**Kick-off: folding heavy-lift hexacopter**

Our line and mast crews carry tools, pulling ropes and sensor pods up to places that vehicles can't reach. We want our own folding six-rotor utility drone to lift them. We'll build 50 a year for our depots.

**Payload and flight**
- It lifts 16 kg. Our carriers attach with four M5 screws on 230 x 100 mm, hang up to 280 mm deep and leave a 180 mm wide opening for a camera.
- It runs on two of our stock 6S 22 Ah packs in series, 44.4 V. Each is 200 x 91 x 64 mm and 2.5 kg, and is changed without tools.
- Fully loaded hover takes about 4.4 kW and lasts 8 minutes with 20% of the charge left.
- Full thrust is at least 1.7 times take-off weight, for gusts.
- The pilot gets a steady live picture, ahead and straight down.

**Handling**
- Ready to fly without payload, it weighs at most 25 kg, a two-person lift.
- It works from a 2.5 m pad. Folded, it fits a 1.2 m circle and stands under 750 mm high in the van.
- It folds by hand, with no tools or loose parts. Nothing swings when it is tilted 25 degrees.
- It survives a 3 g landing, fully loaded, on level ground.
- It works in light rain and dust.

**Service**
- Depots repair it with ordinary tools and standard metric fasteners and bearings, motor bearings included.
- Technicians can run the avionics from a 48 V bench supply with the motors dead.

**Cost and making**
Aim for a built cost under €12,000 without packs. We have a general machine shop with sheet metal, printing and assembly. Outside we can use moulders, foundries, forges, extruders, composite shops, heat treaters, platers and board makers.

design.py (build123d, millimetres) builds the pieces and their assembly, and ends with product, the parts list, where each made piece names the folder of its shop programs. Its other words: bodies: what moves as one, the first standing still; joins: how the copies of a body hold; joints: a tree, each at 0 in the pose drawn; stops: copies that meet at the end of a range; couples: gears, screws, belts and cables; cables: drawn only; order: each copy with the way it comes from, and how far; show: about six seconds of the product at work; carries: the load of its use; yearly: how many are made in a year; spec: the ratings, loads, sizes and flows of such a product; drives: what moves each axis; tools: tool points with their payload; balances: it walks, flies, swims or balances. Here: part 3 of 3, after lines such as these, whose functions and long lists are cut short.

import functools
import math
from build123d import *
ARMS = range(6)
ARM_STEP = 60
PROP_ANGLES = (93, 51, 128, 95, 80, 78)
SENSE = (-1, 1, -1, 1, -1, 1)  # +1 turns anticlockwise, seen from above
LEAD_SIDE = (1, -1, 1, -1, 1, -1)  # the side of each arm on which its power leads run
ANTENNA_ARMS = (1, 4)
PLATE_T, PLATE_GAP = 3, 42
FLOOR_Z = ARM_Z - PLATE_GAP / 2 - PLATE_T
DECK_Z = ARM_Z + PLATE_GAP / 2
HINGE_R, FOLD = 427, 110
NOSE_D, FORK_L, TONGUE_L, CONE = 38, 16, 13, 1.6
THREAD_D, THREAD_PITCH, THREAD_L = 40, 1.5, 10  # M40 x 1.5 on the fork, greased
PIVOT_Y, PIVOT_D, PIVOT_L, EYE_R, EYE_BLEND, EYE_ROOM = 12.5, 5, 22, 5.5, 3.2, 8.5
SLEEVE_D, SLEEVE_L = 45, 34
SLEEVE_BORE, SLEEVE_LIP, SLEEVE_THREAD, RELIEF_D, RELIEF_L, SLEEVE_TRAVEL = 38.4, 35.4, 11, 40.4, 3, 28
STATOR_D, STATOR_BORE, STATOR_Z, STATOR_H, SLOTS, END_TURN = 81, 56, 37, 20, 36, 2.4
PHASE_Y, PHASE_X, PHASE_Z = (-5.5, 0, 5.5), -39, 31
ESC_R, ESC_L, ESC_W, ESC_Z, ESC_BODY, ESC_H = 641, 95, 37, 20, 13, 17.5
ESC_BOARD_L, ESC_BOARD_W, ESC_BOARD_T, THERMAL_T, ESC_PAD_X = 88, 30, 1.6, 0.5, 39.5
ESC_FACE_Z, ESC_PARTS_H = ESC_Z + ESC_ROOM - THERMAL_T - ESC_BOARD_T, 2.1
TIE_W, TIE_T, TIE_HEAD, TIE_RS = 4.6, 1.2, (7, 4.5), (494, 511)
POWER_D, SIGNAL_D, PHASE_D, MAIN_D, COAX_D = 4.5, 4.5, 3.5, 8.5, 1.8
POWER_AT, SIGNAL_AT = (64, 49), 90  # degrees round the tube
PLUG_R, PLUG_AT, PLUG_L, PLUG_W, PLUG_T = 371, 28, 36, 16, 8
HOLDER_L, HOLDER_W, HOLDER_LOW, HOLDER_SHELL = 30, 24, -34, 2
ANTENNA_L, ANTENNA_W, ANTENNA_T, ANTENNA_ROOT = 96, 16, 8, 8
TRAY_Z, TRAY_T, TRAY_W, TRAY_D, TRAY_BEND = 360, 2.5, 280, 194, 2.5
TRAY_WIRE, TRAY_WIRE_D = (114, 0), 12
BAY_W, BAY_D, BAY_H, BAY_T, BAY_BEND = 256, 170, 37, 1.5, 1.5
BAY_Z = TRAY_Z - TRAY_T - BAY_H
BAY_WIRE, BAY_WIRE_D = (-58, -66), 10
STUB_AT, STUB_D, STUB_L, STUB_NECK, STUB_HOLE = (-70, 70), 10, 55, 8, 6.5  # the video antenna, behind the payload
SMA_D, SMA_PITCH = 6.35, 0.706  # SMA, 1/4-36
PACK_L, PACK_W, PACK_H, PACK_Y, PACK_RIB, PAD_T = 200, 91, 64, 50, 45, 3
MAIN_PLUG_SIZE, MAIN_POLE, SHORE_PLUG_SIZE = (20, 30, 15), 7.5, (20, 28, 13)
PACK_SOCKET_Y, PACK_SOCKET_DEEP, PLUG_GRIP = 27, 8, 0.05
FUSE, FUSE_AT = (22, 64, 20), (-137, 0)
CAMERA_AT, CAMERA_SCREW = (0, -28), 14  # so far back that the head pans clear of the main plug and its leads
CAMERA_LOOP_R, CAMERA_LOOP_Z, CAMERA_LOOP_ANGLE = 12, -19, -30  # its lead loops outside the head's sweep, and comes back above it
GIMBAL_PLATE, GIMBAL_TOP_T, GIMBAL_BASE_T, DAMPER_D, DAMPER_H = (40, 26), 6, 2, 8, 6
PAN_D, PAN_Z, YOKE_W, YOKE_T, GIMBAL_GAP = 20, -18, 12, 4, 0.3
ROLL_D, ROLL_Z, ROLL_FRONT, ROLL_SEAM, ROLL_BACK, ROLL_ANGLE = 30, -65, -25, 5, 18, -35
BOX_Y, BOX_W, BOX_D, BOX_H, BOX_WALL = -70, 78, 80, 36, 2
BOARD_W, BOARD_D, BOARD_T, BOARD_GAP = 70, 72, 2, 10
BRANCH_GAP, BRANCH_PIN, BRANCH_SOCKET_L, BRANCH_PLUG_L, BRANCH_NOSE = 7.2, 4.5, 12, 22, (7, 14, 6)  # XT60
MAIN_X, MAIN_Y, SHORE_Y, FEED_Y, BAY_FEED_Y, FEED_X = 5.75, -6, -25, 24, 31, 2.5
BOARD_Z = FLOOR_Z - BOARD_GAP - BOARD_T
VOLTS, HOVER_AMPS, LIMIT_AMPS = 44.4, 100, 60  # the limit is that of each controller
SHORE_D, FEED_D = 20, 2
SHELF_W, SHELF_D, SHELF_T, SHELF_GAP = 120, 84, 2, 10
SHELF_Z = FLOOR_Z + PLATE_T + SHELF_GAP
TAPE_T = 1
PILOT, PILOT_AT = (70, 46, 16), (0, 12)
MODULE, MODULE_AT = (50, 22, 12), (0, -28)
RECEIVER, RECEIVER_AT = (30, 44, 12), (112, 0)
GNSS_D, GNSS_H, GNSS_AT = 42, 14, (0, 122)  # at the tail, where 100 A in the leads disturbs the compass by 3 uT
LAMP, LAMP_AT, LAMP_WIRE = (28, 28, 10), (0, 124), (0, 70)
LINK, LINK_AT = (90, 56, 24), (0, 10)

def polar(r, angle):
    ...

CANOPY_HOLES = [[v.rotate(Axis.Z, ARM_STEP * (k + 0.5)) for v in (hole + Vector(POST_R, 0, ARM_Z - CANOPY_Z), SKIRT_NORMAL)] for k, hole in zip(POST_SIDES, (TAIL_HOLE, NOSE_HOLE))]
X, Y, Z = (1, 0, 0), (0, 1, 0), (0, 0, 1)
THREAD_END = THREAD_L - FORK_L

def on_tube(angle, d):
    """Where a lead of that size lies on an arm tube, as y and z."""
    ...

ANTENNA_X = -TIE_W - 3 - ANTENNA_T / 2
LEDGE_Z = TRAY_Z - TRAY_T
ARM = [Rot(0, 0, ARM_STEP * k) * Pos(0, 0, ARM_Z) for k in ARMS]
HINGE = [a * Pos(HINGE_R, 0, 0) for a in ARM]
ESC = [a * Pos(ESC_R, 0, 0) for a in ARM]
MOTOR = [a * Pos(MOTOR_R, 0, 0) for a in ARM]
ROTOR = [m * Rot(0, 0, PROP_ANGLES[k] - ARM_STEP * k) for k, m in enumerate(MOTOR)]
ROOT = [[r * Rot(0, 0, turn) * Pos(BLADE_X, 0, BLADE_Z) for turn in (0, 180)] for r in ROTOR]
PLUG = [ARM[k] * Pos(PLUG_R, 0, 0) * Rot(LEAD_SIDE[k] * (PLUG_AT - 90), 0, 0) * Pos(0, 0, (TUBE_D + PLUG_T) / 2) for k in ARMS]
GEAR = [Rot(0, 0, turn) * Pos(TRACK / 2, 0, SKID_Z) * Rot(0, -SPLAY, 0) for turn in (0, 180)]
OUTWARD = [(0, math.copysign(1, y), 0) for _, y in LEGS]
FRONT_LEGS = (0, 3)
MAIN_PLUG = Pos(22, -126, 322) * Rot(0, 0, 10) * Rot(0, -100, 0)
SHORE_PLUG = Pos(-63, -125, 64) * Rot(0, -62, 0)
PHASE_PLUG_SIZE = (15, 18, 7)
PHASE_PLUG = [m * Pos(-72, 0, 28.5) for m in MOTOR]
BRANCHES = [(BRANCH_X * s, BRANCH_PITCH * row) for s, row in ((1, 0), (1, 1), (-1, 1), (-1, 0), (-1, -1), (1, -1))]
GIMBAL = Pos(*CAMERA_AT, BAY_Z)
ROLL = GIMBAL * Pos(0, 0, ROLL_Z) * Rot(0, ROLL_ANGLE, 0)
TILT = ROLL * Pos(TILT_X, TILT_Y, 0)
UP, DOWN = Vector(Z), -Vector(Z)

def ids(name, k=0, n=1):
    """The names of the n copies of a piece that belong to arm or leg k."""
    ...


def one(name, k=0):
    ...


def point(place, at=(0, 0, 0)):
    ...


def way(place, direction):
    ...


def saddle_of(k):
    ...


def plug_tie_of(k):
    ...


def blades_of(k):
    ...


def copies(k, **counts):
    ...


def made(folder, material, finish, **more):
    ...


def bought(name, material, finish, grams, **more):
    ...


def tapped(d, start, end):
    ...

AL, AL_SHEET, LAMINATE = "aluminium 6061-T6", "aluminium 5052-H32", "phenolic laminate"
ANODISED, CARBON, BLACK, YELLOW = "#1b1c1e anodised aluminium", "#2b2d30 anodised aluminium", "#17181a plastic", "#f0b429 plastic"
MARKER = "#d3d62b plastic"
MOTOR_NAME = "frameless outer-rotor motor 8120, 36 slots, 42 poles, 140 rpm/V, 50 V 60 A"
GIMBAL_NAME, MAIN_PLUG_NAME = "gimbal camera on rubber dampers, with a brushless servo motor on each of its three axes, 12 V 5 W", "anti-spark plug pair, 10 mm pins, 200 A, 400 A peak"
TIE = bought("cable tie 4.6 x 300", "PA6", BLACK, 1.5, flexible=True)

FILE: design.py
# Every screw that goes into a tapped hole is set with thread lock; the others have nylon-insert nuts.
STANDARD = {"Socket screw": "ISO7380 M4x10", "Post screw": "ISO7380 M3x8", "Canopy screw": "ISO7380 M3x8", "Arm bolt": "ISO7380 M5x55", "Arm nut": "ISO7040 M5",
            "Board spacer screw": "ISO7380 M3x8", "Box screw": "ISO7380 M3x30", "Spacer screw": "ISO7380 M3x8", "Avionics screw": "ISO7380 M3x6", "Hinge pin": "ISO2338 5x22",
            "Sleeve O-ring": "ORING 35x2", "Hinge bolt": "ISO7380 M4x40", "Hinge nut": "ISO10511 M4", "Mount bolt": "ISO4762 M4x20", "Mount nut": "ISO10511 M4",
            "Cap screw": "TAPPING 2.9x13", "Motor screw": "ISO7380 M4x16", "Bearing outer ring": "BEARING 6001", "Bearing inner ring": "BEARING 6001", "Shaft clip": "DIN6799 10",
            "Cover screw": "ISO7380 M2.5x5", "Adapter screw": "ISO10642 M3x10", "Hub bolt": "ISO4762 M3x25", "Hub nut": "ISO10511 M3", "Blade bolt": "ISO7380 M5x20",
            "Leg screw": "ISO4762 M8x60", "Leg dowel": "ISO2338 3x8", "Gear bolt": "ISO4762 M3x35", "Gear nut": "ISO10511 M3", "Clamp bolt": "ISO4762 M4x35",
            "Clamp nut": "ISO10511 M4", "Tray screw": "ISO7380 M4x20", "Tray nut": "ISO10511 M4", "Bay screw": "ISO7380 M4x10",
            "Bay nut": "ISO10511 M4", "Camera screw": "ISO7380 M3x6", "Collar bolt": "ISO4762 M3x20", "Collar nut": "ISO10511 M3", "Leg bolt": "ISO4762 M4x35", "Leg nut": "ISO10511 M4",
            "Hub screw": "ISO4762 M4x12", "Controller screw": "ISO7380 M2.5x6", "Payload nut": "CLINCH M5", "Mount screw": "TAPPING 3.9x9.5"}
PIECES = {
    "Bottom plate": made("bottom_plate", LAMINATE, BLACK),
    "Top plate": made("top_plate", LAMINATE, BLACK),
    "Avionics plate": made("avionics_plate", LAMINATE, BLACK),
    "Canopy": made("canopy", "ABS", "#e9edf7 plastic"),
    "Arm socket": made("arm_socket", AL, ANODISED),
    "Canopy post": made("canopy_post", AL, ANODISED),
    "Tail post": made("tail_post", AL, ANODISED),
    "Distribution board": made("distribution_board", "FR4", "green"),
    "Board box": made("board_box", "PA12", "#1a3f78 plastic"),
    "Lead grommet": made("lead_grommet", "rubber EPDM", BLACK),
    "Inner tube": made("inner_tube", AL, CARBON),
    "Outer tube": made("outer_tube", AL, CARBON),
    "Hinge fork": made("hinge_fork", AL, ANODISED, threads=[{"male": True, "d": THREAD_D, "pitch": THREAD_PITCH, "from": [THREAD_END, 0, 0], "to": [-FORK_L, 0, 0]}]),
    "Hinge tongue": made("hinge_tongue", AL, ANODISED),
    "Hinge bush": made("hinge_bush", "acetal (POM)", BLACK),

    "Lock sleeve": made("lock_sleeve", AL, ANODISED, threads=[{"male": False, "d": THREAD_D, "pitch": THREAD_PITCH, "from": [0, 0, 0], "to": [0, 0, SLEEVE_THREAD]}]),
    "Controller saddle": made("controller_saddle", "PA12", BLACK),
    "Nose saddle": made("controller_saddle", "PA12", MARKER),
    "Controller case": made("controller_case", AL, ANODISED),
    "Controller board": made("controller_board", "FR4", "green"),
    "Antenna holder": made("antenna_holder", "PA12", BLACK),
    "Motor mount": made("motor_mount", AL, ANODISED),
    "End cap": made("end_cap", "PA12", BLACK),
    "Motor base": made("motor_base", AL, ANODISED),
    "Motor shaft": made("motor_shaft", "stainless steel 420", "stainless steel"),
    "Rotor bell": made("rotor_bell", AL, ANODISED),
    "Flux ring": made("flux_ring", "mild steel S235", "blackened steel"),
    "Motor cover": made("motor_cover", AL_SHEET, "#4a4d52 anodised aluminium"),
    "Prop adapter": made("prop_adapter", AL, ANODISED),
    "Prop hub": made("prop_hub", AL, ANODISED),
    "Hub strap": made("hub_strap", AL, ANODISED),
    "Blade bush": made("blade_bush", "stainless steel 303", "stainless steel"),
    "Blade CW": made("blade_cw", "PA6-GF30", "#686c72 plastic"),
    "Blade CCW": made("blade_ccw", "PA6-GF30", "#686c72 plastic"),
    "Leg socket": made("leg_socket", AL, ANODISED),
    "Leg pillar": made("leg_pillar", AL, ANODISED),
    "Leg": made("leg", AL, ANODISED),
    "Skid": made("skid", AL, ANODISED),
    "Skid tee": made("skid_tee", "PA12", BLACK),
    "Skid sleeve": made("skid_sleeve", "foam", "#44474a plastic"),
    "Tray clamp": made("tray_clamp", "PA12", BLACK),
    "Battery tray": made("battery_tray", AL_SHEET, ANODISED),
    "Equipment bay": made("equipment_bay", AL_SHEET, ANODISED),
    "Pack pad": made("pack_pad", "foam", BLACK),
    **{name: {"bought": size, **({"finish": "stainless steel"} if size.startswith("ISO") else {})} for name, size in STANDARD.items()},
    "Standoff": bought("aluminium standoff M3 x 42, tapped at both ends", AL, "#b02020 paint", 3.5, threads=[tapped(3, (0, 0, 0), (0, 0, 9)), tapped(3, (0, 0, PLATE_GAP), (0, 0, PLATE_GAP - 9))]),
    "Avionics spacer": bought("aluminium standoff M3 x 10, tapped through", AL, "aluminium", 0.6, threads=[tapped(3, (0, 0, 0), (0, 0, SHELF_GAP))]),
    "Board spacer": bought("aluminium standoff M3 x 10, tapped through", AL, "aluminium", 0.6, threads=[tapped(3, (0, 0, 0), (0, 0, BOARD_GAP))]),
    "Flight controller": bought("flight controller 5 V 2.5 W with gyroscopes, accelerometers and barometer, on its foam pad", AL, "#8a8d92 paint", 90),
    "Power module": bought("power module, 14S in, 5 V 5 A out, with voltage sensing, on its foam pad", AL, ANODISED, 35),
    "Radio receiver": bought("radio receiver 900 MHz 5 V 1 W with telemetry, on its foam pad", "ABS", BLACK, 20),
    "Satellite receiver": bought("satellite receiver with compass, 5 V 0.5 W, on its foam pad", "ABS", BLACK, 35),
    "Status lamp": bought("status lamp 5 V 0.5 W, on its foam pad", "PC", "white plastic", 12),
    "Video link": bought("5.8 GHz video transmitter with 14S to 12 V converter and gimbal port, 12 W, on its adhesive thermal pad", AL, ANODISED, 130),
    "Video antenna": bought("stub antenna 5.8 GHz on an SMA bulkhead", "ABS", BLACK, 9, threads=[{"male": True, "d": SMA_D, "pitch": SMA_PITCH, "from": [0, 0, STUB_NECK], "to": [0, 0, 0]}]),
    "Antenna nut": bought("SMA bulkhead nut 1/4-36", "brass", "brass", 0.4, threads=[{"male": False, "d": SMA_D, "pitch": SMA_PITCH, "from": [0, 0, 0], "to": [0, 0, 2]}]),
    "Camera mount": bought(GIMBAL_NAME, AL, "#74787c paint", 14, threads=[tapped(3, (s * CAMERA_SCREW, 0, 0), (s * CAMERA_SCREW, 0, -GIMBAL_TOP_T)) for s in (1, -1)]),
    "Camera damper": bought(GIMBAL_NAME, "silicone", BLACK, 0.3),
    "Camera base": bought(GIMBAL_NAME, AL, "#74787c paint", 12),
    "Camera yoke": bought(GIMBAL_NAME, AL, "#74787c paint", 25),
    "Camera arm": bought(GIMBAL_NAME, AL, "#74787c paint", 25),
    "Camera head": bought(GIMBAL_NAME, "ABS", "#a9adb2 plastic", 45),
    "Bus capacitor": bought("polymer hybrid capacitor 220 uF 63 V, 10 x 20, 4.2 A ripple, 125 C", "aluminium", "aluminium", 2.5),
    "Controller potting": bought("two-part polyurethane potting compound, heat-conducting", "TPU", BLACK, 18),
    "Vent membrane": bought("self-adhesive waterproof vent membrane 46 x 9", "PET", "#3a3c40 plastic", 0.1),
    "Floor grommet": bought("grommet 12 x 8 for 3 mm sheet", "rubber EPDM", BLACK, 0.7),
    "Antenna": bought("blade antenna 900 MHz", "ABS", YELLOW, 12),
    "Thermal pad": bought("thermal pad 0.5 mm, 3 W/mK, insulating", "silicone", "#8fa3b5 plastic", 3.5),
    "Stator core": bought(MOTOR_NAME + ": wound stator", "electrical steel M270-35A", "steel", 235),
    "Stator winding": bought(MOTOR_NAME + ": wound stator", "copper", "copper", 115),
    "Magnet set": bought(MOTOR_NAME + ": rotor magnets N45SH in their comb", "steel", "nickel", 95),
    "Wave washer": bought("wave spring washer 12.2 x 17, free height 1.2", "spring steel", "steel", 0.3, flexible=True),
    "Shaft shim": bought("shim ring DIN 988 12 x 17 x 0.5", "spring steel", "steel", 0.4),
    "Canopy washer": bought("sealing washer 3.2 x 7 x 1", "rubber EPDM", "#d9dce2 plastic", 0.05),
    "Leg washer": bought("large washer ISO 7093 M8", "stainless steel 304", "stainless steel", 6),
    "Tray grommet": bought("grommet 12 x 8 for 2.5 mm sheet", "rubber EPDM", BLACK, 0.6),
    "Bay grommet": bought("grommet 10 x 6 for 1.5 mm sheet", "rubber EPDM", BLACK, 0.4),
    "Blade washer": bought("nylon shim washer 8.4 x 16 x 0.5", "PA6", BLACK, 0.1),
    "Blade spring": bought("curved spring washer 8.4 x 16 x 0.4, free height 1.15, 40 N at 0.7", "stainless spring steel 301", "stainless steel", 0.45, flexible=True),
    "Controller tie": TIE, "Lead tie": TIE, "Plug tie": TIE, "Antenna tie": TIE,
    "Arm plug": bought("XT60 plug pair 60 A", "PA6", YELLOW, 4),
    "Arm plug socket": bought("XT60 plug pair 60 A", "PA6", YELLOW, 4),
    "Branch socket": bought("XT60 board socket 60 A", "PA6", BLACK, 4),
    "Branch plug": bought("XT60 plug 60 A with its hood", "PA6", BLACK, 5),
    "Phase plug": bought("MR60 three-pole plug pair 60 A", "PA6", BLACK, 5),
    "Phase plug socket": bought("MR60 three-pole plug pair 60 A", "PA6", BLACK, 5),
    "Main plug": bought(MAIN_PLUG_NAME, "PA6", BLACK, 28),
    "Main plug socket": bought(MAIN_PLUG_NAME, "PA6", YELLOW, 28),
    "Pack plug": bought("two-pole power plug, 10 mm pins, 200 A, 400 A peak", "PA6", BLACK, 28),
    "Main fuse": bought("MIDI fuse 200 A 58 V in its covered in-line holder, on its foam pad", "PA6", BLACK, 45),
    "Ground supply socket": bought("shrouded anti-spark socket, 8 mm, 150 A", "PA6", YELLOW, 20),
    "Ground supply boot": bought("shrouded anti-spark socket, 8 mm, 150 A", "PA6", BLACK, 8),
    "Leg marker": bought("adhesive-lined heat-shrink sleeve 24 / 8", "PVC", MARKER, 7, flexible=True),
    "Battery pack": bought("lithium polymer pack 6S 22.2 V 22 Ah 25C with protection board, thermistor and power socket", "PVC", "#f2788f plastic", 2500),
    "Pack strap": bought("hook-and-loop strap 38 x 650", "fabric", BLACK, 25, flexible=True),
    "Blade strap": bought("hook-and-loop strap 10 x 550 with an eye", "fabric", BLACK, 5.5, flexible=True),
}

WORLD = Location()
LOCK_OPEN = SLEEVE_TRAVEL / THREAD_PITCH * 360
PARKED = [(ARM_STEP * k - PROP_ANGLES[k]) % 180 - 90 for k in ARMS]  # turns each hub square to its arm
TUCKED = [[90 if math.sin(math.radians(PROP_ANGLES[k] + PARKED[k] + turn - ARM_STEP * k)) > 0 else -90 for turn in (0, 180)] for k in ARMS]  # lays each blade along its arm
BODIES, JOINS, JOINTS, STOPS, COUPLES, DRIVES = {"frame": ["Bottom plate-1"]}, [], [], [], [], []
for k in ARMS:
    n = k + 1
    BODIES[f"arm {n}"] = [saddle_of(k), ids("Hinge bolt", k, 2)[1], ids("Hinge nut", k, 2)[1], *copies(
        k, Hinge_tongue=1, Hinge_bush=2, Outer_tube=1, Controller_case=1, Thermal_pad=1, Controller_board=1, Bus_capacitor=4, Controller_screw=4, Controller_potting=1,
        Controller_tie=2, Blade_strap=1, Lead_tie=2, Phase_plug=1, Phase_plug_socket=1, Motor_mount=1, Mount_bolt=2, Mount_nut=2, Mount_screw=2, End_cap=1, Cap_screw=2, Motor_base=1,
        Motor_screw=4, Stator_core=1, Stator_winding=1, Bearing_outer_ring=2)]
    BODIES[f"sleeve {n}"] = [one("Lock sleeve", k), one("Sleeve O-ring", k)]
    BODIES[f"rotor {n}"] = copies(k, Rotor_bell=1, Motor_shaft=1, Bearing_inner_ring=2, Wave_washer=1, Shaft_shim=1, Shaft_clip=1, Flux_ring=1, Magnet_set=1, Motor_cover=1,
                                  Cover_screw=6, Prop_adapter=1, Adapter_screw=4, Prop_hub=1, Hub_screw=1, Hub_bolt=2, Hub_nut=2, Hub_strap=1, Blade_bush=2, Blade_washer=4, Blade_spring=2, Blade_bolt=2)
    JOINS += [[one(a, k), one(b, k), how] for a, b, how in (
        ("Hinge fork", "Inner tube", "glue"), ("Hinge tongue", "Outer tube", "glue"), ("Hinge pin", "Hinge fork", "press"), ("Motor mount", "Outer tube", "clamp"),
        ("Arm socket", "Inner tube", "clamp"), ("Controller potting", "Controller case", "glue"), ("Stator core", "Motor base", "glue"), ("Motor shaft", "Rotor bell", "press"),
        ("Flux ring", "Rotor bell", "glue"), ("Magnet set", "Flux ring", "glue"), ("Blade strap", "Outer tube", "tie"))]
    JOINS += [[c, one("Controller board", k), "solder"] for c in ids("Bus capacitor", k, 4)]
    JOINS += [[one("Branch socket", k), "Distribution board-1", "solder"], [one("Branch plug", k), one("Branch socket", k), "press"]]
    JOINS += [[c, one("Motor shaft", k), "press"] for c in ids("Bearing inner ring", k, 2)]  # a push fit, on which the wave washer can preload them
    JOINS += [[c, one(to, k), how] for name, to, how in (
        ("Hinge bush", "Hinge tongue", "press"), ("Bearing outer ring", "Motor base", "press"),  # the rings in a push fit, without retaining compound
        ("Controller tie", "Outer tube", "tie"), ("Controller tie", "Controller case", "tie"), ("Lead tie", "Outer tube", "tie")) for c in ids(name, k, 2)]
    JOINS += [[tie, saddle_of(k), "tie"] for tie in ids("Controller tie", k, 2)]
    JOINS += [[plug_tie_of(k), one(to, k), "tie"] for to in ("Inner tube", "Arm plug")]
    JOINTS += [
        {"name": f"fold {n}", "type": "hinge", "on": "frame", "moves": f"arm {n}", "at": point(HINGE[k], (0, PIVOT_Y, 0)), "axis": Z, "range": [0, FOLD],
         "after": {f"lock {n}.turn": LOCK_OPEN, f"rotor {n}": PARKED[k], f"blade {n}a": TUCKED[k][0], f"blade {n}b": TUCKED[k][1], f"rotor {n % 6 + 1}": PARKED[n % 6]},
         "holds_by": [one("Lock sleeve", k), one("Hinge fork", k)]},  # the sleeve holds the arm straight, and the tight bushes hold it folded
        {"name": f"lock {n}", "type": "turn-slide", "on": f"arm {n}", "moves": f"sleeve {n}", "at": point(HINGE[k]), "axis": way(ARM[k], X), "range": [0, SLEEVE_TRAVEL],
         "holds_by": [one("Sleeve O-ring", k), one("Outer tube", k)]},
        {"name": f"rotor {n}", "type": "hinge", "on": f"arm {n}", "moves": f"rotor {n}", "at": point(MOTOR[k], (0, 0, STATOR_Z)), "axis": Z}]
    STOPS += [{"joint": f"fold {n}", "at": at, "between": [one("Hinge tongue", k), one("Hinge fork", k)]} for at in (0, FOLD)]
    STOPS += [{"joint": f"lock {n}.slide", "at": at, "between": [one("Lock sleeve", k), stop]} for at, stop in ((0, one("Hinge tongue", k)), (SLEEVE_TRAVEL, ids("Hinge nut", k, 2)[1]))]
    # The sleeve leaves the fork's thread after seven turns, and can then be slid the rest of the way
    COUPLES.append({"follows": f"lock {n}.slide", "drive": f"lock {n}.turn", "ratio": THREAD_PITCH / 360, "between": [one("Hinge fork", k), one("Lock sleeve", k)]})
    DRIVES.append({"joint": f"rotor {n}", "by": [one("Stator core", k), one("Magnet set", k)], "rated": 2, "peak": 4, "speed": 5300 * 6, "brake": False})
    for i, letter in enumerate("ab"):  # friction holds a blade at rest, and spinning pulls it straight
        BODIES[f"blade {n}{letter}"] = [blades_of(k)[i]]
        JOINTS.append({"name": f"blade {n}{letter}", "type": "hinge", "on": f"rotor {n}", "moves": f"blade {n}{letter}", "at": point(ROOT[k][i]), "axis": Z, "range": [-95, 95],
                       "holds_by": [ids("Blade washer", k, 4)[2 * i + 1], blades_of(k)[i]]})
for name, on, stator, rotor, place, at, axis, reach, rated in (("pan", "frame", "Camera base", "Camera yoke", GIMBAL, (0, 0, PAN_Z), Z, [-135, 135], 0.02),
                                                               ("roll", "pan", "Camera yoke", "Camera arm", ROLL, (0, ROLL_SEAM, 0), Y, [-45 - ROLL_ANGLE, 45 - ROLL_ANGLE], 0.04),
                                                               ("tilt", "roll", "Camera arm", "Camera head", TILT, (0, 0, 0), X, [-115, 30], 0.015)):
    BODIES[name] = [one(rotor)]
    JOINTS.append({"name": name, "type": "hinge", "on": on, "moves": name, "at": point(place, at), "axis": way(place, axis), "range": reach})
    DRIVES.append({"joint": name, "by": [one(stator), one(rotor)], "rated": rated, "peak": 2 * rated, "speed": 180, "brake": False})
# The boxed units stick on their own adhesive pads
JOINS += [[one(unit), one(on), "glue"] for unit, on in (("Flight controller", "Avionics plate"), ("Power module", "Avionics plate"), ("Radio receiver", "Top plate"),
                                                        ("Satellite receiver", "Top plate"), ("Status lamp", "Bottom plate"), ("Video link", "Equipment bay"), ("Main fuse", "Battery tray"))]
JOINS += [["Tray grommet-1", "Battery tray-1", "snap"], ["Bay grommet-1", "Equipment bay-1", "snap"], ["Lead grommet-1", "Board box-1", "snap"], ["Vent membrane-1", "Canopy-1", "glue"]]
for i in range(4):
    JOINS += [[one("Leg dowel", i), one("Leg socket", i), "press"], [one("Skid sleeve", i), one("Skid", i // 2), "press"], [one("Payload nut", i), "Equipment bay-1", "press"]]
for i in range(2):
    JOINS += [[one("Antenna", i), one("Antenna holder", i), "glue"], [one("Antenna tie", i), one("Antenna holder", i), "tie"],
              [one("Floor grommet", i), "Bottom plate-1", "snap"],
              [one("Leg marker", i), one("Leg", FRONT_LEGS[i]), "glue"], [one("Pack pad", i), "Battery tray-1", "glue"], [one("Pack strap", i), "Battery tray-1", "tie"],
              [one("Pack strap", i), one("Battery pack", i), "tie"], [one("Pack plug", i), one("Battery pack", i), "press"]]  # a plug is gripped by its sprung contacts


def put(names, direction, travel, place=WORLD):
    return {"put": [names] if isinstance(names, str) else names, "from": way(place, direction), "travel": travel}


def first(name):
    return {"put": [name]}


def wound(names, how="tied"):
    return {"put": [names] if isinstance(names, str) else names, "in_place": how}


def bolted(bolts, nuts, direction, travel, place=WORLD):
    return [put(bolts, direction, travel, place), put(nuts, -Vector(direction), 10, place)]


def arm_steps(k):
    """An arm is built aside, with its hinge, motor and controller, and pushed into its socket."""
    a, n, (out, side) = ARM[k], k + 1, (Vector(X), Vector(Y))
    rings = list(zip(ids("Bearing outer ring", k, 2), ids("Bearing inner ring", k, 2)))
    bell = [first(one("Rotor bell", k)), put(one("Motor shaft", k), UP, 45), put(one("Flux ring", k), DOWN, 35), put(one("Magnet set", k), DOWN, 35),
            put(one("Wave washer", k), DOWN, 35), put(one("Motor cover", k), UP, 10), put(ids("Cover screw", k, 6), UP, 10)]
    # The lower bearing goes in after the shaft: through its empty seat a tubular anvil backs the upper inner ring, and guides the shaft against the magnets' pull.
    # It is then pressed on both rings at once, with the base clamped by its cheeks and the shaft's head on the anvil.
    motor = [first(one("Motor base", k)), put(list(rings[1]), UP, 12), put(copies(k, Stator_core=1, Stator_winding=1), UP, 30),
             {"group": f"bell {n}", "steps": bell}, put(f"@bell {n}", UP, 40), put(list(rings[0]), DOWN, 25), put(one("Shaft shim", k), DOWN, 15), put(one("Shaft clip", k), -out, 60, a)]
    board = [first(one("Controller board", k)), put(ids("Bus capacitor", k, 4), DOWN, 10)]
    controller = [first(one("Controller case", k)), put(one("Thermal pad", k), DOWN, 15), {"group": f"board {n}", "steps": board}, put(f"@board {n}", DOWN, 15),
                  put(ids("Controller screw", k, 4), DOWN, 20), wound(one("Controller potting", k), "poured")]
    sleeve = [first(one("Lock sleeve", k)), wound(one("Sleeve O-ring", k), "opened")]
    # The sleeve goes on the tube's inner end before that is bonded, so that its O-ring crosses no drilled hole
    outer = [first(one("Outer tube", k)), {"group": f"sleeve {n}", "steps": sleeve}, put(f"@sleeve {n}", -out, 10, a)]
    bolts, nuts = ids("Hinge bolt", k, 2), ids("Hinge nut", k, 2)
    arm = [first(one("Hinge tongue", k)), *[put(b, UP * s, 18) for b, s in zip(ids("Hinge bush", k, 2), (1, -1))],
           put(one("Hinge fork", k), -out, 15, a), put(one("Hinge pin", k), UP, 32), put(one("Inner tube", k), -out, 40, a),
           {"group": f"outer tube {n}", "steps": outer}, put(f"@outer tube {n}", out, 80, a), *bolted(bolts, nuts, -side, 45, a),
           put(one("Motor mount", k), out, 70, a), put(one("End cap", k), out, 18, a), *[put(c, side * s, 16, a) for c, s in zip(ids("Cap screw", k, 2), (1, -1))],
           *bolted(ids("Mount bolt", k, 2), ids("Mount nut", k, 2), -side, 25, a), *[put(c, side * s, 16, a) for c, s in zip(ids("Mount screw", k, 2), (1, -1))],
           {"group": f"motor {n}", "steps": motor}, put(f"@motor {n}", UP, 20),
           put(ids("Motor screw", 2 * k, 2), side, 40, a), put(ids("Motor screw", 2 * k + 1, 2), -side, 40, a), put(saddle_of(k), UP, 30),
           {"group": f"controller {n}", "steps": controller}, put(f"@controller {n}", UP, 10), wound(ids("Controller tie", k, 2)), wound(one("Blade strap", k)),
           put(copies(k, Phase_plug=1, Phase_plug_socket=1), UP, 45), wound(ids("Lead tie", k, 2))]
    steps = [{"group": f"arm {n}", "steps": arm}, put(f"@arm {n}", out, 80, a), *bolted(one("Arm bolt", k), one("Arm nut", k), UP, 60),
             *bolted(ids("Collar bolt", k, 2), ids("Collar nut", k, 2), -side, 25, a), {"put": [one("Branch plug", k)], "path": [[0, 0, -32], [0, -150, 0]]},
             put(copies(k, Arm_plug=1, Arm_plug_socket=1), UP, 15, PLUG[k])]
    if k in ANTENNA_ARMS:
        i = ANTENNA_ARMS.index(k)
        steps += [put(one("Antenna holder", i), DOWN, 10), put(one("Antenna", i), DOWN, 12)]
    return steps + [wound(plug_tie_of(k))]


def propeller_steps(k):
    washers = ids("Blade washer", k, 4)
    return [put(one("Prop adapter", k), UP, 10), put(ids("Adapter screw", k, 4), UP, 25), put(one("Prop hub", k), UP, 15), put(one("Hub screw", k), UP, 20),
            *bolted(ids("Hub bolt", k, 2), ids("Hub nut", k, 2), (0, -1, 0), 45, ROTOR[k]), put(ids("Blade bush", k, 2), UP, 15), put(washers[::2], UP, 15), put(blades_of(k), UP, 25),
            put(washers[1::2], UP, 10), put(ids("Blade spring", k, 2), UP, 10), put(one("Hub strap", k), UP, 10), put(ids("Blade bolt", k, 2), UP, 25)]


def gear_steps(side):
    """A skid is built aside with its two legs, and pushed up into their sockets."""
    g, legs, steps = GEAR[side], (2 * side, 2 * side + 1), [first(one("Skid", side))]
    for i in legs:
        bolts, nuts = ids("Gear bolt", i, 2), ids("Gear nut", i, 2)
        steps += [put(one("Skid tee", i), OUTWARD[i], 210, g), *bolted(bolts[0], nuts[0], X, 40, g), put(one("Skid sleeve", i), OUTWARD[i], 145, g),
                  put(one("Leg", i), UP, 35, g), *bolted(bolts[1], nuts[1], OUTWARD[i], 40, g)]
        if i in FRONT_LEGS:
            steps.append(put(one("Leg marker", FRONT_LEGS.index(i)), UP, 490, g))
        steps += [put(one("Tray clamp", i), UP, 200, g), *bolted(one("Clamp bolt", i), one("Clamp nut", i), OUTWARD[i], 40, g)]
    return [{"group": f"gear {side + 1}", "steps": steps}, put(f"@gear {side + 1}", DOWN, 40, g),
            *[s for i in legs for s in bolted(one("Leg bolt", i), one("Leg nut", i), OUTWARD[i], 40, g)]]


ORDER = [
    first("Bottom plate-1"), put(ids("Floor grommet", 0, 2), UP, 8), put(copies(0, Arm_socket=6, Canopy_post=1, Tail_post=1, Standoff=10, Avionics_spacer=4), UP, 10),
    put(ids("Socket screw", 1, 24) + ids("Post screw", 1, 12) + ids("Spacer screw", 0, 4), DOWN, 15),
    put(ids("Board spacer", 0, 4), DOWN, 10), put(ids("Board spacer screw", 0, 4), UP, 15),
    {"group": "board", "steps": [first("Distribution board-1"), put(ids("Branch socket", 0, 6), DOWN, 10)]}, put("@board", DOWN, 10),
    put("Board box-1", DOWN, 40), put(ids("Box screw", 0, 4), DOWN, 35), put("Lead grommet-1", DOWN, 8),
    put("Status lamp-1", DOWN, 10), put("Avionics plate-1", UP, 40), put(ids("Avionics screw", 0, 4), UP, 10), put(["Flight controller-1", "Power module-1"], UP, 30),
    put(ids("Leg pillar", 0, 4), UP, 10), put("Top plate-1", UP, 10), put(ids("Socket screw", 0, 24) + ids("Post screw", 0, 12), UP, 15), put(["Radio receiver-1", "Satellite receiver-1"], UP, 10),
    *[s for i in range(4) for s in ({"group": f"leg socket {i + 1}", "steps": [first(one("Leg socket", i)), put(one("Leg dowel", i), UP, 10)]}, put(f"@leg socket {i + 1}", DOWN, 10))],
    put(ids("Leg washer", 0, 4), UP, 10), put(ids("Leg screw", 0, 4), UP, 65),
    *gear_steps(0), *gear_steps(1),
    {"group": "tray", "steps": [
        first("Battery tray-1"), put("Tray grommet-1", UP, 8), put([*ids("Pack pad", 0, 2), "Main fuse-1"], UP, 35), wound(ids("Pack strap", 0, 2), "threaded"),
        {"group": "bay", "steps": [
            first("Equipment bay-1"), put(ids("Payload nut", 0, 4), UP, 40), put("Bay grommet-1", DOWN, 8), put("Video antenna-1", DOWN, 12), put("Antenna nut-1", UP, 40),
            put(copies(0, Camera_mount=1, Camera_damper=4, Camera_base=1, Camera_yoke=1, Camera_arm=1, Camera_head=1), DOWN, 10), put(ids("Camera screw", 0, 2), UP, 40), put("Video link-1", UP, 40)]},
        put("@bay", DOWN, 10), *bolted(ids("Bay screw", 0, 4), ids("Bay nut", 0, 4), UP, 15)]},
    {"put": ["@tray"], "path": [[0, 0, 10], [0, -260, 0]]},
    put(copies(0, Tray_screw=8), DOWN, 30),
    *[{"put": ids("Tray nut", i, 2), "path": [[0, 0, 11], [0, -150 if i in FRONT_LEGS else 150, 0]]} for i in range(4)],
    *[s for k in ARMS for s in arm_steps(k)],
    {"group": "canopy", "steps": [first("Canopy-1"), put("Vent membrane-1", DOWN, 70)]}, put("@canopy", UP, 60),
    *[put(one(name, i), normal, 12) for i, (_, normal) in enumerate(CANOPY_HOLES) for name in ("Canopy washer", "Canopy screw")],
    *[s for k in ARMS for s in propeller_steps(k)],
    {"put": ["Battery pack-1"], "path": [[0, 0, 32], [0, -160, 0]]}, {"put": ["Battery pack-2"], "path": [[0, 0, 32], [0, 160, 0]]},
    put(ids("Pack plug", 0, 2), -Vector(X), 12), put(["Main plug-1", "Main plug socket-1"], (0, -1, 0), 30), put(["Ground supply socket-1", "Ground supply boot-1"], (0, -1, 0), 30)]


def cable(d, finish, *stops):
    """Each stop: body, place, a point in that place, and the way the cable runs there."""
    return {"d": d, "finish": finish, "through": [[body, point(place, at), way(place, run)] for body, place, at, run in stops]}


def fixed(at, run):
    return "frame", WORLD, at, run


def bow(place, start, run, toward, radius, angle):
    """The stops of an even bend, in steps of a quarter of its angle."""
    run, toward = Vector(run).normalized(), Vector(toward).normalized()
    return [("frame", place, Vector(start) + run * (radius * s) + toward * (radius * (1 - c)), run * c + toward * s) for c, s in (polar(1, angle * i / 4) for i in range(5))]


RED, DARK, WRAP = "#d8323a rubber", "black rubber", "#3b3d3c rubber"
BACK = (-1, 0, 0)
HINGE_SLACK = {1: (21, -4), -1: (37, -15)}  # how far the leads bow out and down; those on the side away from the pin need more to fold
SLEEVE_PARKED, SLEEVE_ROOM = HINGE_R - FORK_L + SLEEVE_L + SLEEVE_TRAVEL, 9  # the leads stand so far off the tube where the open sleeve ends
ESC_LEAD_IN = (-ESC_L / 2 - 8, -ESC_PAD_X)
PILOT_Z = SHELF_Z + SHELF_T + TAPE_T + PILOT[2] / 2
PILOT_X, PILOT_REAR = PILOT[0] / 2 - 2, PILOT_AT[1] + PILOT[1] / 2 - 2
SIGNAL_PORTS = [((PILOT_X, 14), X), ((18, PILOT_REAR), Y), ((-18, PILOT_REAR), Y), ((-PILOT_X, 14), BACK), ((-PILOT_X, 2), BACK), ((PILOT_X, 2), X)]


def arm_cables(k):
    a, arm, s, found = ARM[k], f"arm {k + 1}", LEAD_SIDE[k], []
    for pole, finish, angle in ((1, RED, POWER_AT[1]), (-1, DARK, POWER_AT[0])):
        pad = Vector(BRANCHES[k][0], BOX_Y + BRANCHES[k][1] + pole * BRANCH_GAP / 2, BOARD_Z - BRANCH_SOCKET_L - BRANCH_PLUG_L)
        under, lane = (235, s * (14 + 2.5 * pole), -52), s * pole * 3.5
        toward = Vector(*tuple(Vector(point(a, under)) - pad)[:2]).normalized()
        found.append(cable(POWER_D, finish, fixed(pad, DOWN), fixed(pad + toward * 24 + DOWN * 24, toward),
                           ("frame", a, under, (1, 0.15 * s, 0.35)), ("frame", a, (305, s * (28 + 2 * pole), -4 - 2 * pole), (1, 0, 0.6)), ("frame", PLUG[k], (-PLUG_L / 2, lane, 0), X)))
        y, z = on_tube(angle, POWER_D)
        found.append(cable(POWER_D, finish, ("frame", PLUG[k], (PLUG_L / 2, lane, 0), X), ("frame", a, (HINGE_R + 15, s * (y + HINGE_SLACK[s][0]), z + HINGE_SLACK[s][1]), X),
                           (arm, a, (SLEEVE_PARKED, s * (y + SLEEVE_ROOM), z + SLEEVE_ROOM / 2), (1, -0.5 * s, -0.1)),
                           *[(arm, a, (r, s * y, z), X) for r in TIE_RS], *[(arm, ESC[k], (x, pole * PHASE_Y[2], ESC_FACE_Z - POWER_D / 2), X) for x in ESC_LEAD_IN]))
    (x, y), run = SIGNAL_PORTS[k]
    top = on_tube(SIGNAL_AT, SIGNAL_D)[1]
    found.append(cable(SIGNAL_D, WRAP, fixed((x, y, PILOT_Z), run), ("frame", a, (124, -26 * s, 10), X), ("frame", a, (185, -26 * s, 13), X), ("frame", a, (270, 0, top + 1), X),
                       ("frame", a, (PLUG_R, 0, top), X), ("frame", a, (HINGE_R, 4, 36), X), (arm, a, (SLEEVE_PARKED, 0, top + SLEEVE_ROOM), (1, 0, -0.4)),
                       *[(arm, a, (r, 0, top), X) for r in TIE_RS], *[(arm, ESC[k], (x, 0, ESC_FACE_Z - SIGNAL_D / 2), X) for x in ESC_LEAD_IN]))
    for y in PHASE_Y:
        found.append(cable(PHASE_D, DARK, (arm, ESC[k], (ESC_PAD_X, y, ESC_FACE_Z - PHASE_D / 2), X), (arm, PHASE_PLUG[k], (-PHASE_PLUG_SIZE[0], y, 0), X)))
        found.append(cable(PHASE_D, DARK, (arm, PHASE_PLUG[k], (PHASE_PLUG_SIZE[0], y, 0), X), (arm, MOTOR[k], (PHASE_X, y, PHASE_Z), X)))
    return found


def body_cables():
    plug_l, loop = MAIN_PLUG_SIZE[0], 3 * MAIN_D
    pack_x, pack_y, pack_z = PACK_SOCKET_DEEP - PACK_L / 2 - plug_l, PACK_Y + PACK_SOCKET_Y, TRAY_Z + PAD_T + PACK_H / 2
    module_z, deck = SHELF_Z + SHELF_T + TAPE_T + MODULE[2] / 2, DECK_Z + PLATE_T
    module_x, radio_x, radio_z = MODULE[0] / 2 - 2, RECEIVER_AT[0] - RECEIVER[0] / 2 + 2, deck + TAPE_T + RECEIVER[2] / 2
    link_x, link_z = LINK[0] / 2 - 2, BAY_Z + BAY_T + TAPE_T + LINK[2] / 2
    slack = bow(WORLD, (*BAY_WIRE, BAY_Z + CAMERA_LOOP_Z), DOWN, polar(1, CAMERA_LOOP_ANGLE), CAMERA_LOOP_R, 180)
    slack += bow(WORLD, slack[-1][2], UP, Y, CAMERA_LOOP_R, 90)[1:]
    found = [cable(SHORE_D, "#231c1f rubber", fixed((0, BOX_Y + SHORE_Y, BOARD_Z), DOWN), fixed((0, BOX_Y + SHORE_Y, FLOOR_Z - BOX_H), DOWN), fixed((-2, -127, 380), DOWN),
                   fixed((-12, -127, 220), (-0.14, 0, -1)), *[("frame", SHORE_PLUG, (x, 0, 0), BACK) for x in (2 * plug_l, plug_l)])]
    for pole, finish in ((1, RED), (-1, DARK)):
        y, high, lane = -pole * pack_y, pack_z + MAIN_POLE, pole * MAIN_POLE
        found.append(cable(MAIN_D, DARK, *bow(WORLD, (pack_x, y, pack_z - MAIN_POLE), BACK, (0, pole, -0.3), pack_x - FUSE_AT[0], 90),
                           fixed((FUSE_AT[0], -pole * FUSE[1] / 2, TRAY_Z + TAPE_T + 16), (0, pole, 0))))
        pair = -pole * (MAIN_D + 0.5) / 2  # each pack's lead runs back along the link to the middle, and on beside the other, so that their fields cancel at the compass
        found.append(cable(MAIN_D, finish, *bow(WORLD, (pack_x, y, high), BACK, (0, pole, -0.35), loop, 90),
                           *bow(WORLD, (FUSE_AT[0], pair - pole * loop, pack_z - 5), (0, pole, 0), UP, loop, 90), fixed((FUSE_AT[0] + loop, pair, pack_z - 5 + 2 * loop), X),
                           fixed((-45 + 0.7 * pair, -55 + 0.7 * pair, pack_z + 46), (1, -1, -0.05)), fixed((14 - pair, -114, high), (0.1, -0.1, -1)), ("frame", MAIN_PLUG, (plug_l, lane, 0), BACK)))
        found.append(cable(MAIN_D, finish, *bow(MAIN_PLUG, (-plug_l, lane, 0), BACK, (0, 0.55 - 0.15 * pole, 1), loop + 1 - pole, 170),
                           fixed((-22 - pair, -108, 360), (0.15, 0, 1)), fixed((-16 - pair, -109, 420), UP),
                           fixed((pole * MAIN_X, BOX_Y + MAIN_Y, FLOOR_Z - BOX_H - 2), UP), fixed((pole * MAIN_X, BOX_Y + MAIN_Y, BOARD_Z), UP)))
        found.append(cable(FEED_D, finish, fixed((pole * FEED_X, BOX_Y + FEED_Y, BOARD_Z + BOARD_T), UP), fixed((pole * 1.5, BOX_Y + FEED_Y, SHELF_Z - 4), UP),
                           *bow(WORLD, (-module_x, MODULE_AT[1] - 20 + pole, module_z), BACK, Y, 10 - 1.5 * pole, 180)))
        found.append(cable(FEED_D, finish, fixed((pole * FEED_X, BOX_Y + BAY_FEED_Y, BOARD_Z), DOWN), fixed((pole * FEED_X, BOX_Y + BAY_FEED_Y, FLOOR_Z - BOX_H - 2), DOWN),
                           fixed((60, 1.2 * pole, 445), X), fixed((TRAY_WIRE[0], 1.2 * pole, 410), DOWN), fixed((TRAY_WIRE[0], 1.2 * pole, LEDGE_Z), DOWN),
                           fixed((85, 5 + 1.2 * pole, link_z), BACK), fixed((link_x, LINK_AT[1] + 1.2 * pole, link_z), BACK)))
    found += [
        cable(2.5, WRAP, fixed((module_x, MODULE_AT[1], module_z), X), *bow(WORLD, (PILOT_X, MODULE_AT[1], module_z), X, Y, 12, 180)),
        cable(3.5, WRAP, fixed((radio_x, 0, radio_z), BACK), fixed((78, 6, deck + 3), (-1, 0.4, -0.6)), fixed((PILOT_X, 24, PILOT_Z), BACK)),
        cable(3, WRAP, fixed((0, GNSS_AT[1] - GNSS_D / 2, deck + 6), (0, -1, 0)), fixed((-6, 68, deck - 2), (-0.2, -1, -1)), fixed((-9, PILOT_REAR, PILOT_Z), (0, -1, 0))),
        cable(2.5, WRAP, fixed((0, LAMP_AT[1] - LAMP[1] / 2, FLOOR_Z - 7), (0, -1, 0)), fixed((0, 84, FLOOR_Z - 14), (0, -1, 0)), fixed((-1.5, LAMP_WIRE[1], FLOOR_Z + 1), UP),
              fixed((-1.5, 52, PILOT_Z), (0, -1, 0)), fixed((-1.5, PILOT_REAR, PILOT_Z), (0, -1, 0))),
        cable(2.5, WRAP, fixed((6, PILOT_REAR, PILOT_Z), Y), fixed((4, 52, PILOT_Z), Y), fixed((1.5, LAMP_WIRE[1], FLOOR_Z + 1), DOWN), fixed((20, 55, 480), (1, -0.7, -1)),
              fixed((70, 5, 446), (1, -0.2, -0.1)), fixed((TRAY_WIRE[0] + 2.2, 0, 410), DOWN), fixed((TRAY_WIRE[0] + 2.2, 0, LEDGE_Z), DOWN), fixed((85, -1, link_z), BACK),
              fixed((link_x, LINK_AT[1] - 10, link_z), BACK)),
        cable(COAX_D, DARK, fixed((-link_x, LINK_AT[1] + 14, link_z), BACK), fixed((STUB_AT[0] + 6, STUB_AT[1] - 25, link_z + 6), (-0.3, 1, 0.1)), fixed((*STUB_AT, BAY_Z + STUB_NECK), DOWN)),
        cable(3, DARK, fixed((-link_x, LINK_AT[1], link_z), BACK), fixed((-68, -20, link_z + 4), (0, -1, 0)), fixed((BAY_WIRE[0] - 2, -50, link_z + 4), (0.2, -1, 0)), fixed((*BAY_WIRE, BAY_Z), DOWN),
              *slack, fixed((CAMERA_AT[0] - GIMBAL_PLATE[0] / 2, CAMERA_AT[1], BAY_Z - GIMBAL_TOP_T - DAMPER_H - 1), (1, 0.7, -0.5)))]
    for k, y in zip(ANTENNA_ARMS, (12, -12)):
        a, s = ARM[k], LEAD_SIDE[k]
        found.append(cable(COAX_D, DARK, fixed((radio_x, y, radio_z), BACK), fixed((62, 2 * y, deck), (-1, y / 20, -0.5)), ("frame", a, (95, 26 * s, 4), (1, 0, -0.3)),
                           ("frame", a, (130, 26 * s, -10), X), ("frame", a, (190, 26 * s, -12), X), ("frame", a, (280, 0, -22), (1, 0, -0.1)),
                           ("frame", a, (PLUG_R + ANTENNA_X - 20, 0, HOLDER_LOW + ANTENNA_ROOT / 2), X), ("frame", a, (PLUG_R + ANTENNA_X - ANTENNA_T / 2, 0, HOLDER_LOW + ANTENNA_ROOT / 2), X)))
    return found


def each(name, value):
    return {name.format(k + 1): value(k) for k in ARMS}


def spun(turns):
    return each("rotor {}", lambda k: PARKED[k] + SENSE[k] * 360 * turns)


def aimed(pan, tilt):
    return {"pan": pan, "roll": -ROLL_ANGLE, "tilt": tilt}


def stowed(share):
    return {**each("lock {}.turn", lambda k: LOCK_OPEN * share), **each("blade {}a", lambda k: TUCKED[k][0] * share), **each("blade {}b", lambda k: TUCKED[k][1] * share)}


product = {
    "name": "Folding heavy-lift hexacopter",
    "yearly": 50,
    "pieces": PIECES,
    "bodies": BODIES,
    "joins": JOINS,
    "joints": JOINTS,
    "stops": STOPS,
    "couples": COUPLES,
    "drives": DRIVES,
    "tools": [{"on": "Equipment bay-1", "at": [0, 0, BAY_Z], "payload_kg": 16}],
    "balances": True,
    "carries": [{"on": ids("Payload nut", 0, 4), "newtons": 160}],

    # 44.4 V: two 6S 22 Ah packs (550 A), each on its own plug, in series through a 200 A fuse; from them by a 6 AWG silicone pair through the anti-spark plug, which is the main switch,
    #   to the distribution board: 100 A in loaded hover, 310 A for seconds at full throttle, where six rotors give 120 N each at 5270 rpm, twice the take-off weight.
    #   Motors 1 to 6: each from its own controller board (80 V, 100 A transistors; it makes its own 12 V and 3.3 V), by three phase wires and an MR60 plug.
    #   Its shunt limits the phase current to 60 A (4 N m; 360 A in all), and a thermistor turns it down when hot; its 880 uF bear 17 A of ripple, against 12 A in hover.
    #   Each controller from its own 60 A fuse on the distribution board, by a 12 AWG pair with an XT60 plug at the board and one on the arm: 17 A in hover and 52 A peak.
    #   Power module and video link: each from its own fuse (3 A and 2 A), behind two diodes that take either the packs or the ground supply.
    #   The long sleeved lead takes that ground supply (48 V, 5 A fuse) for work on the avionics. It can neither drive the motors nor charge the packs, its socket is dead
    #   while the packs are on, and it is stowed under a pack strap for flight.
    # 5 V, 5 A: from the power module to the flight controller, and on from there to radio receiver, satellite receiver and status lamp, each by its own lead.
    #   The flight controller sets each speed controller through a wrapped signal lead, and reads back its current, speed and heat, from which it counts the charge used.
    #   The receiver has a coaxial lead to each blade antenna.
    # 12 V, 1 A: from the video link to the gimbal, in one lead; the gimbal holds the drivers of its pan, roll and tilt motors and their wiring.
    #   The video link has a control lead from the flight controller, and a coaxial lead to its own antenna under the bay.
    # The motors have no brake or encoder. There is no stop button: the radio disarms them, and a controller stops when its signal fails.
    "cables": [c for k in ARMS for c in arm_cables(k)] + body_cables(),
    "order": ORDER,
    "show": [{"move": {**spun(3), **aimed(0, -80)}, "seconds": 1.2, "steady": True}, {"move": {**spun(6), **aimed(50, -30)}, "seconds": 1.2, "steady": True},
             {"move": stowed(1), "seconds": 0.6}, {"move": each("fold {}", lambda k: FOLD), "seconds": 1}, {"move": each("fold {}", lambda k: 0), "seconds": 1},
             {"move": stowed(0), "seconds": 0.6}, {"move": {**spun(9), **aimed(0, -80)}, "seconds": 1.2, "steady": True}],
    "spec": {"grams": 20000, "volts": VOLTS, "watts": round(VOLTS * HOVER_AMPS)},
}
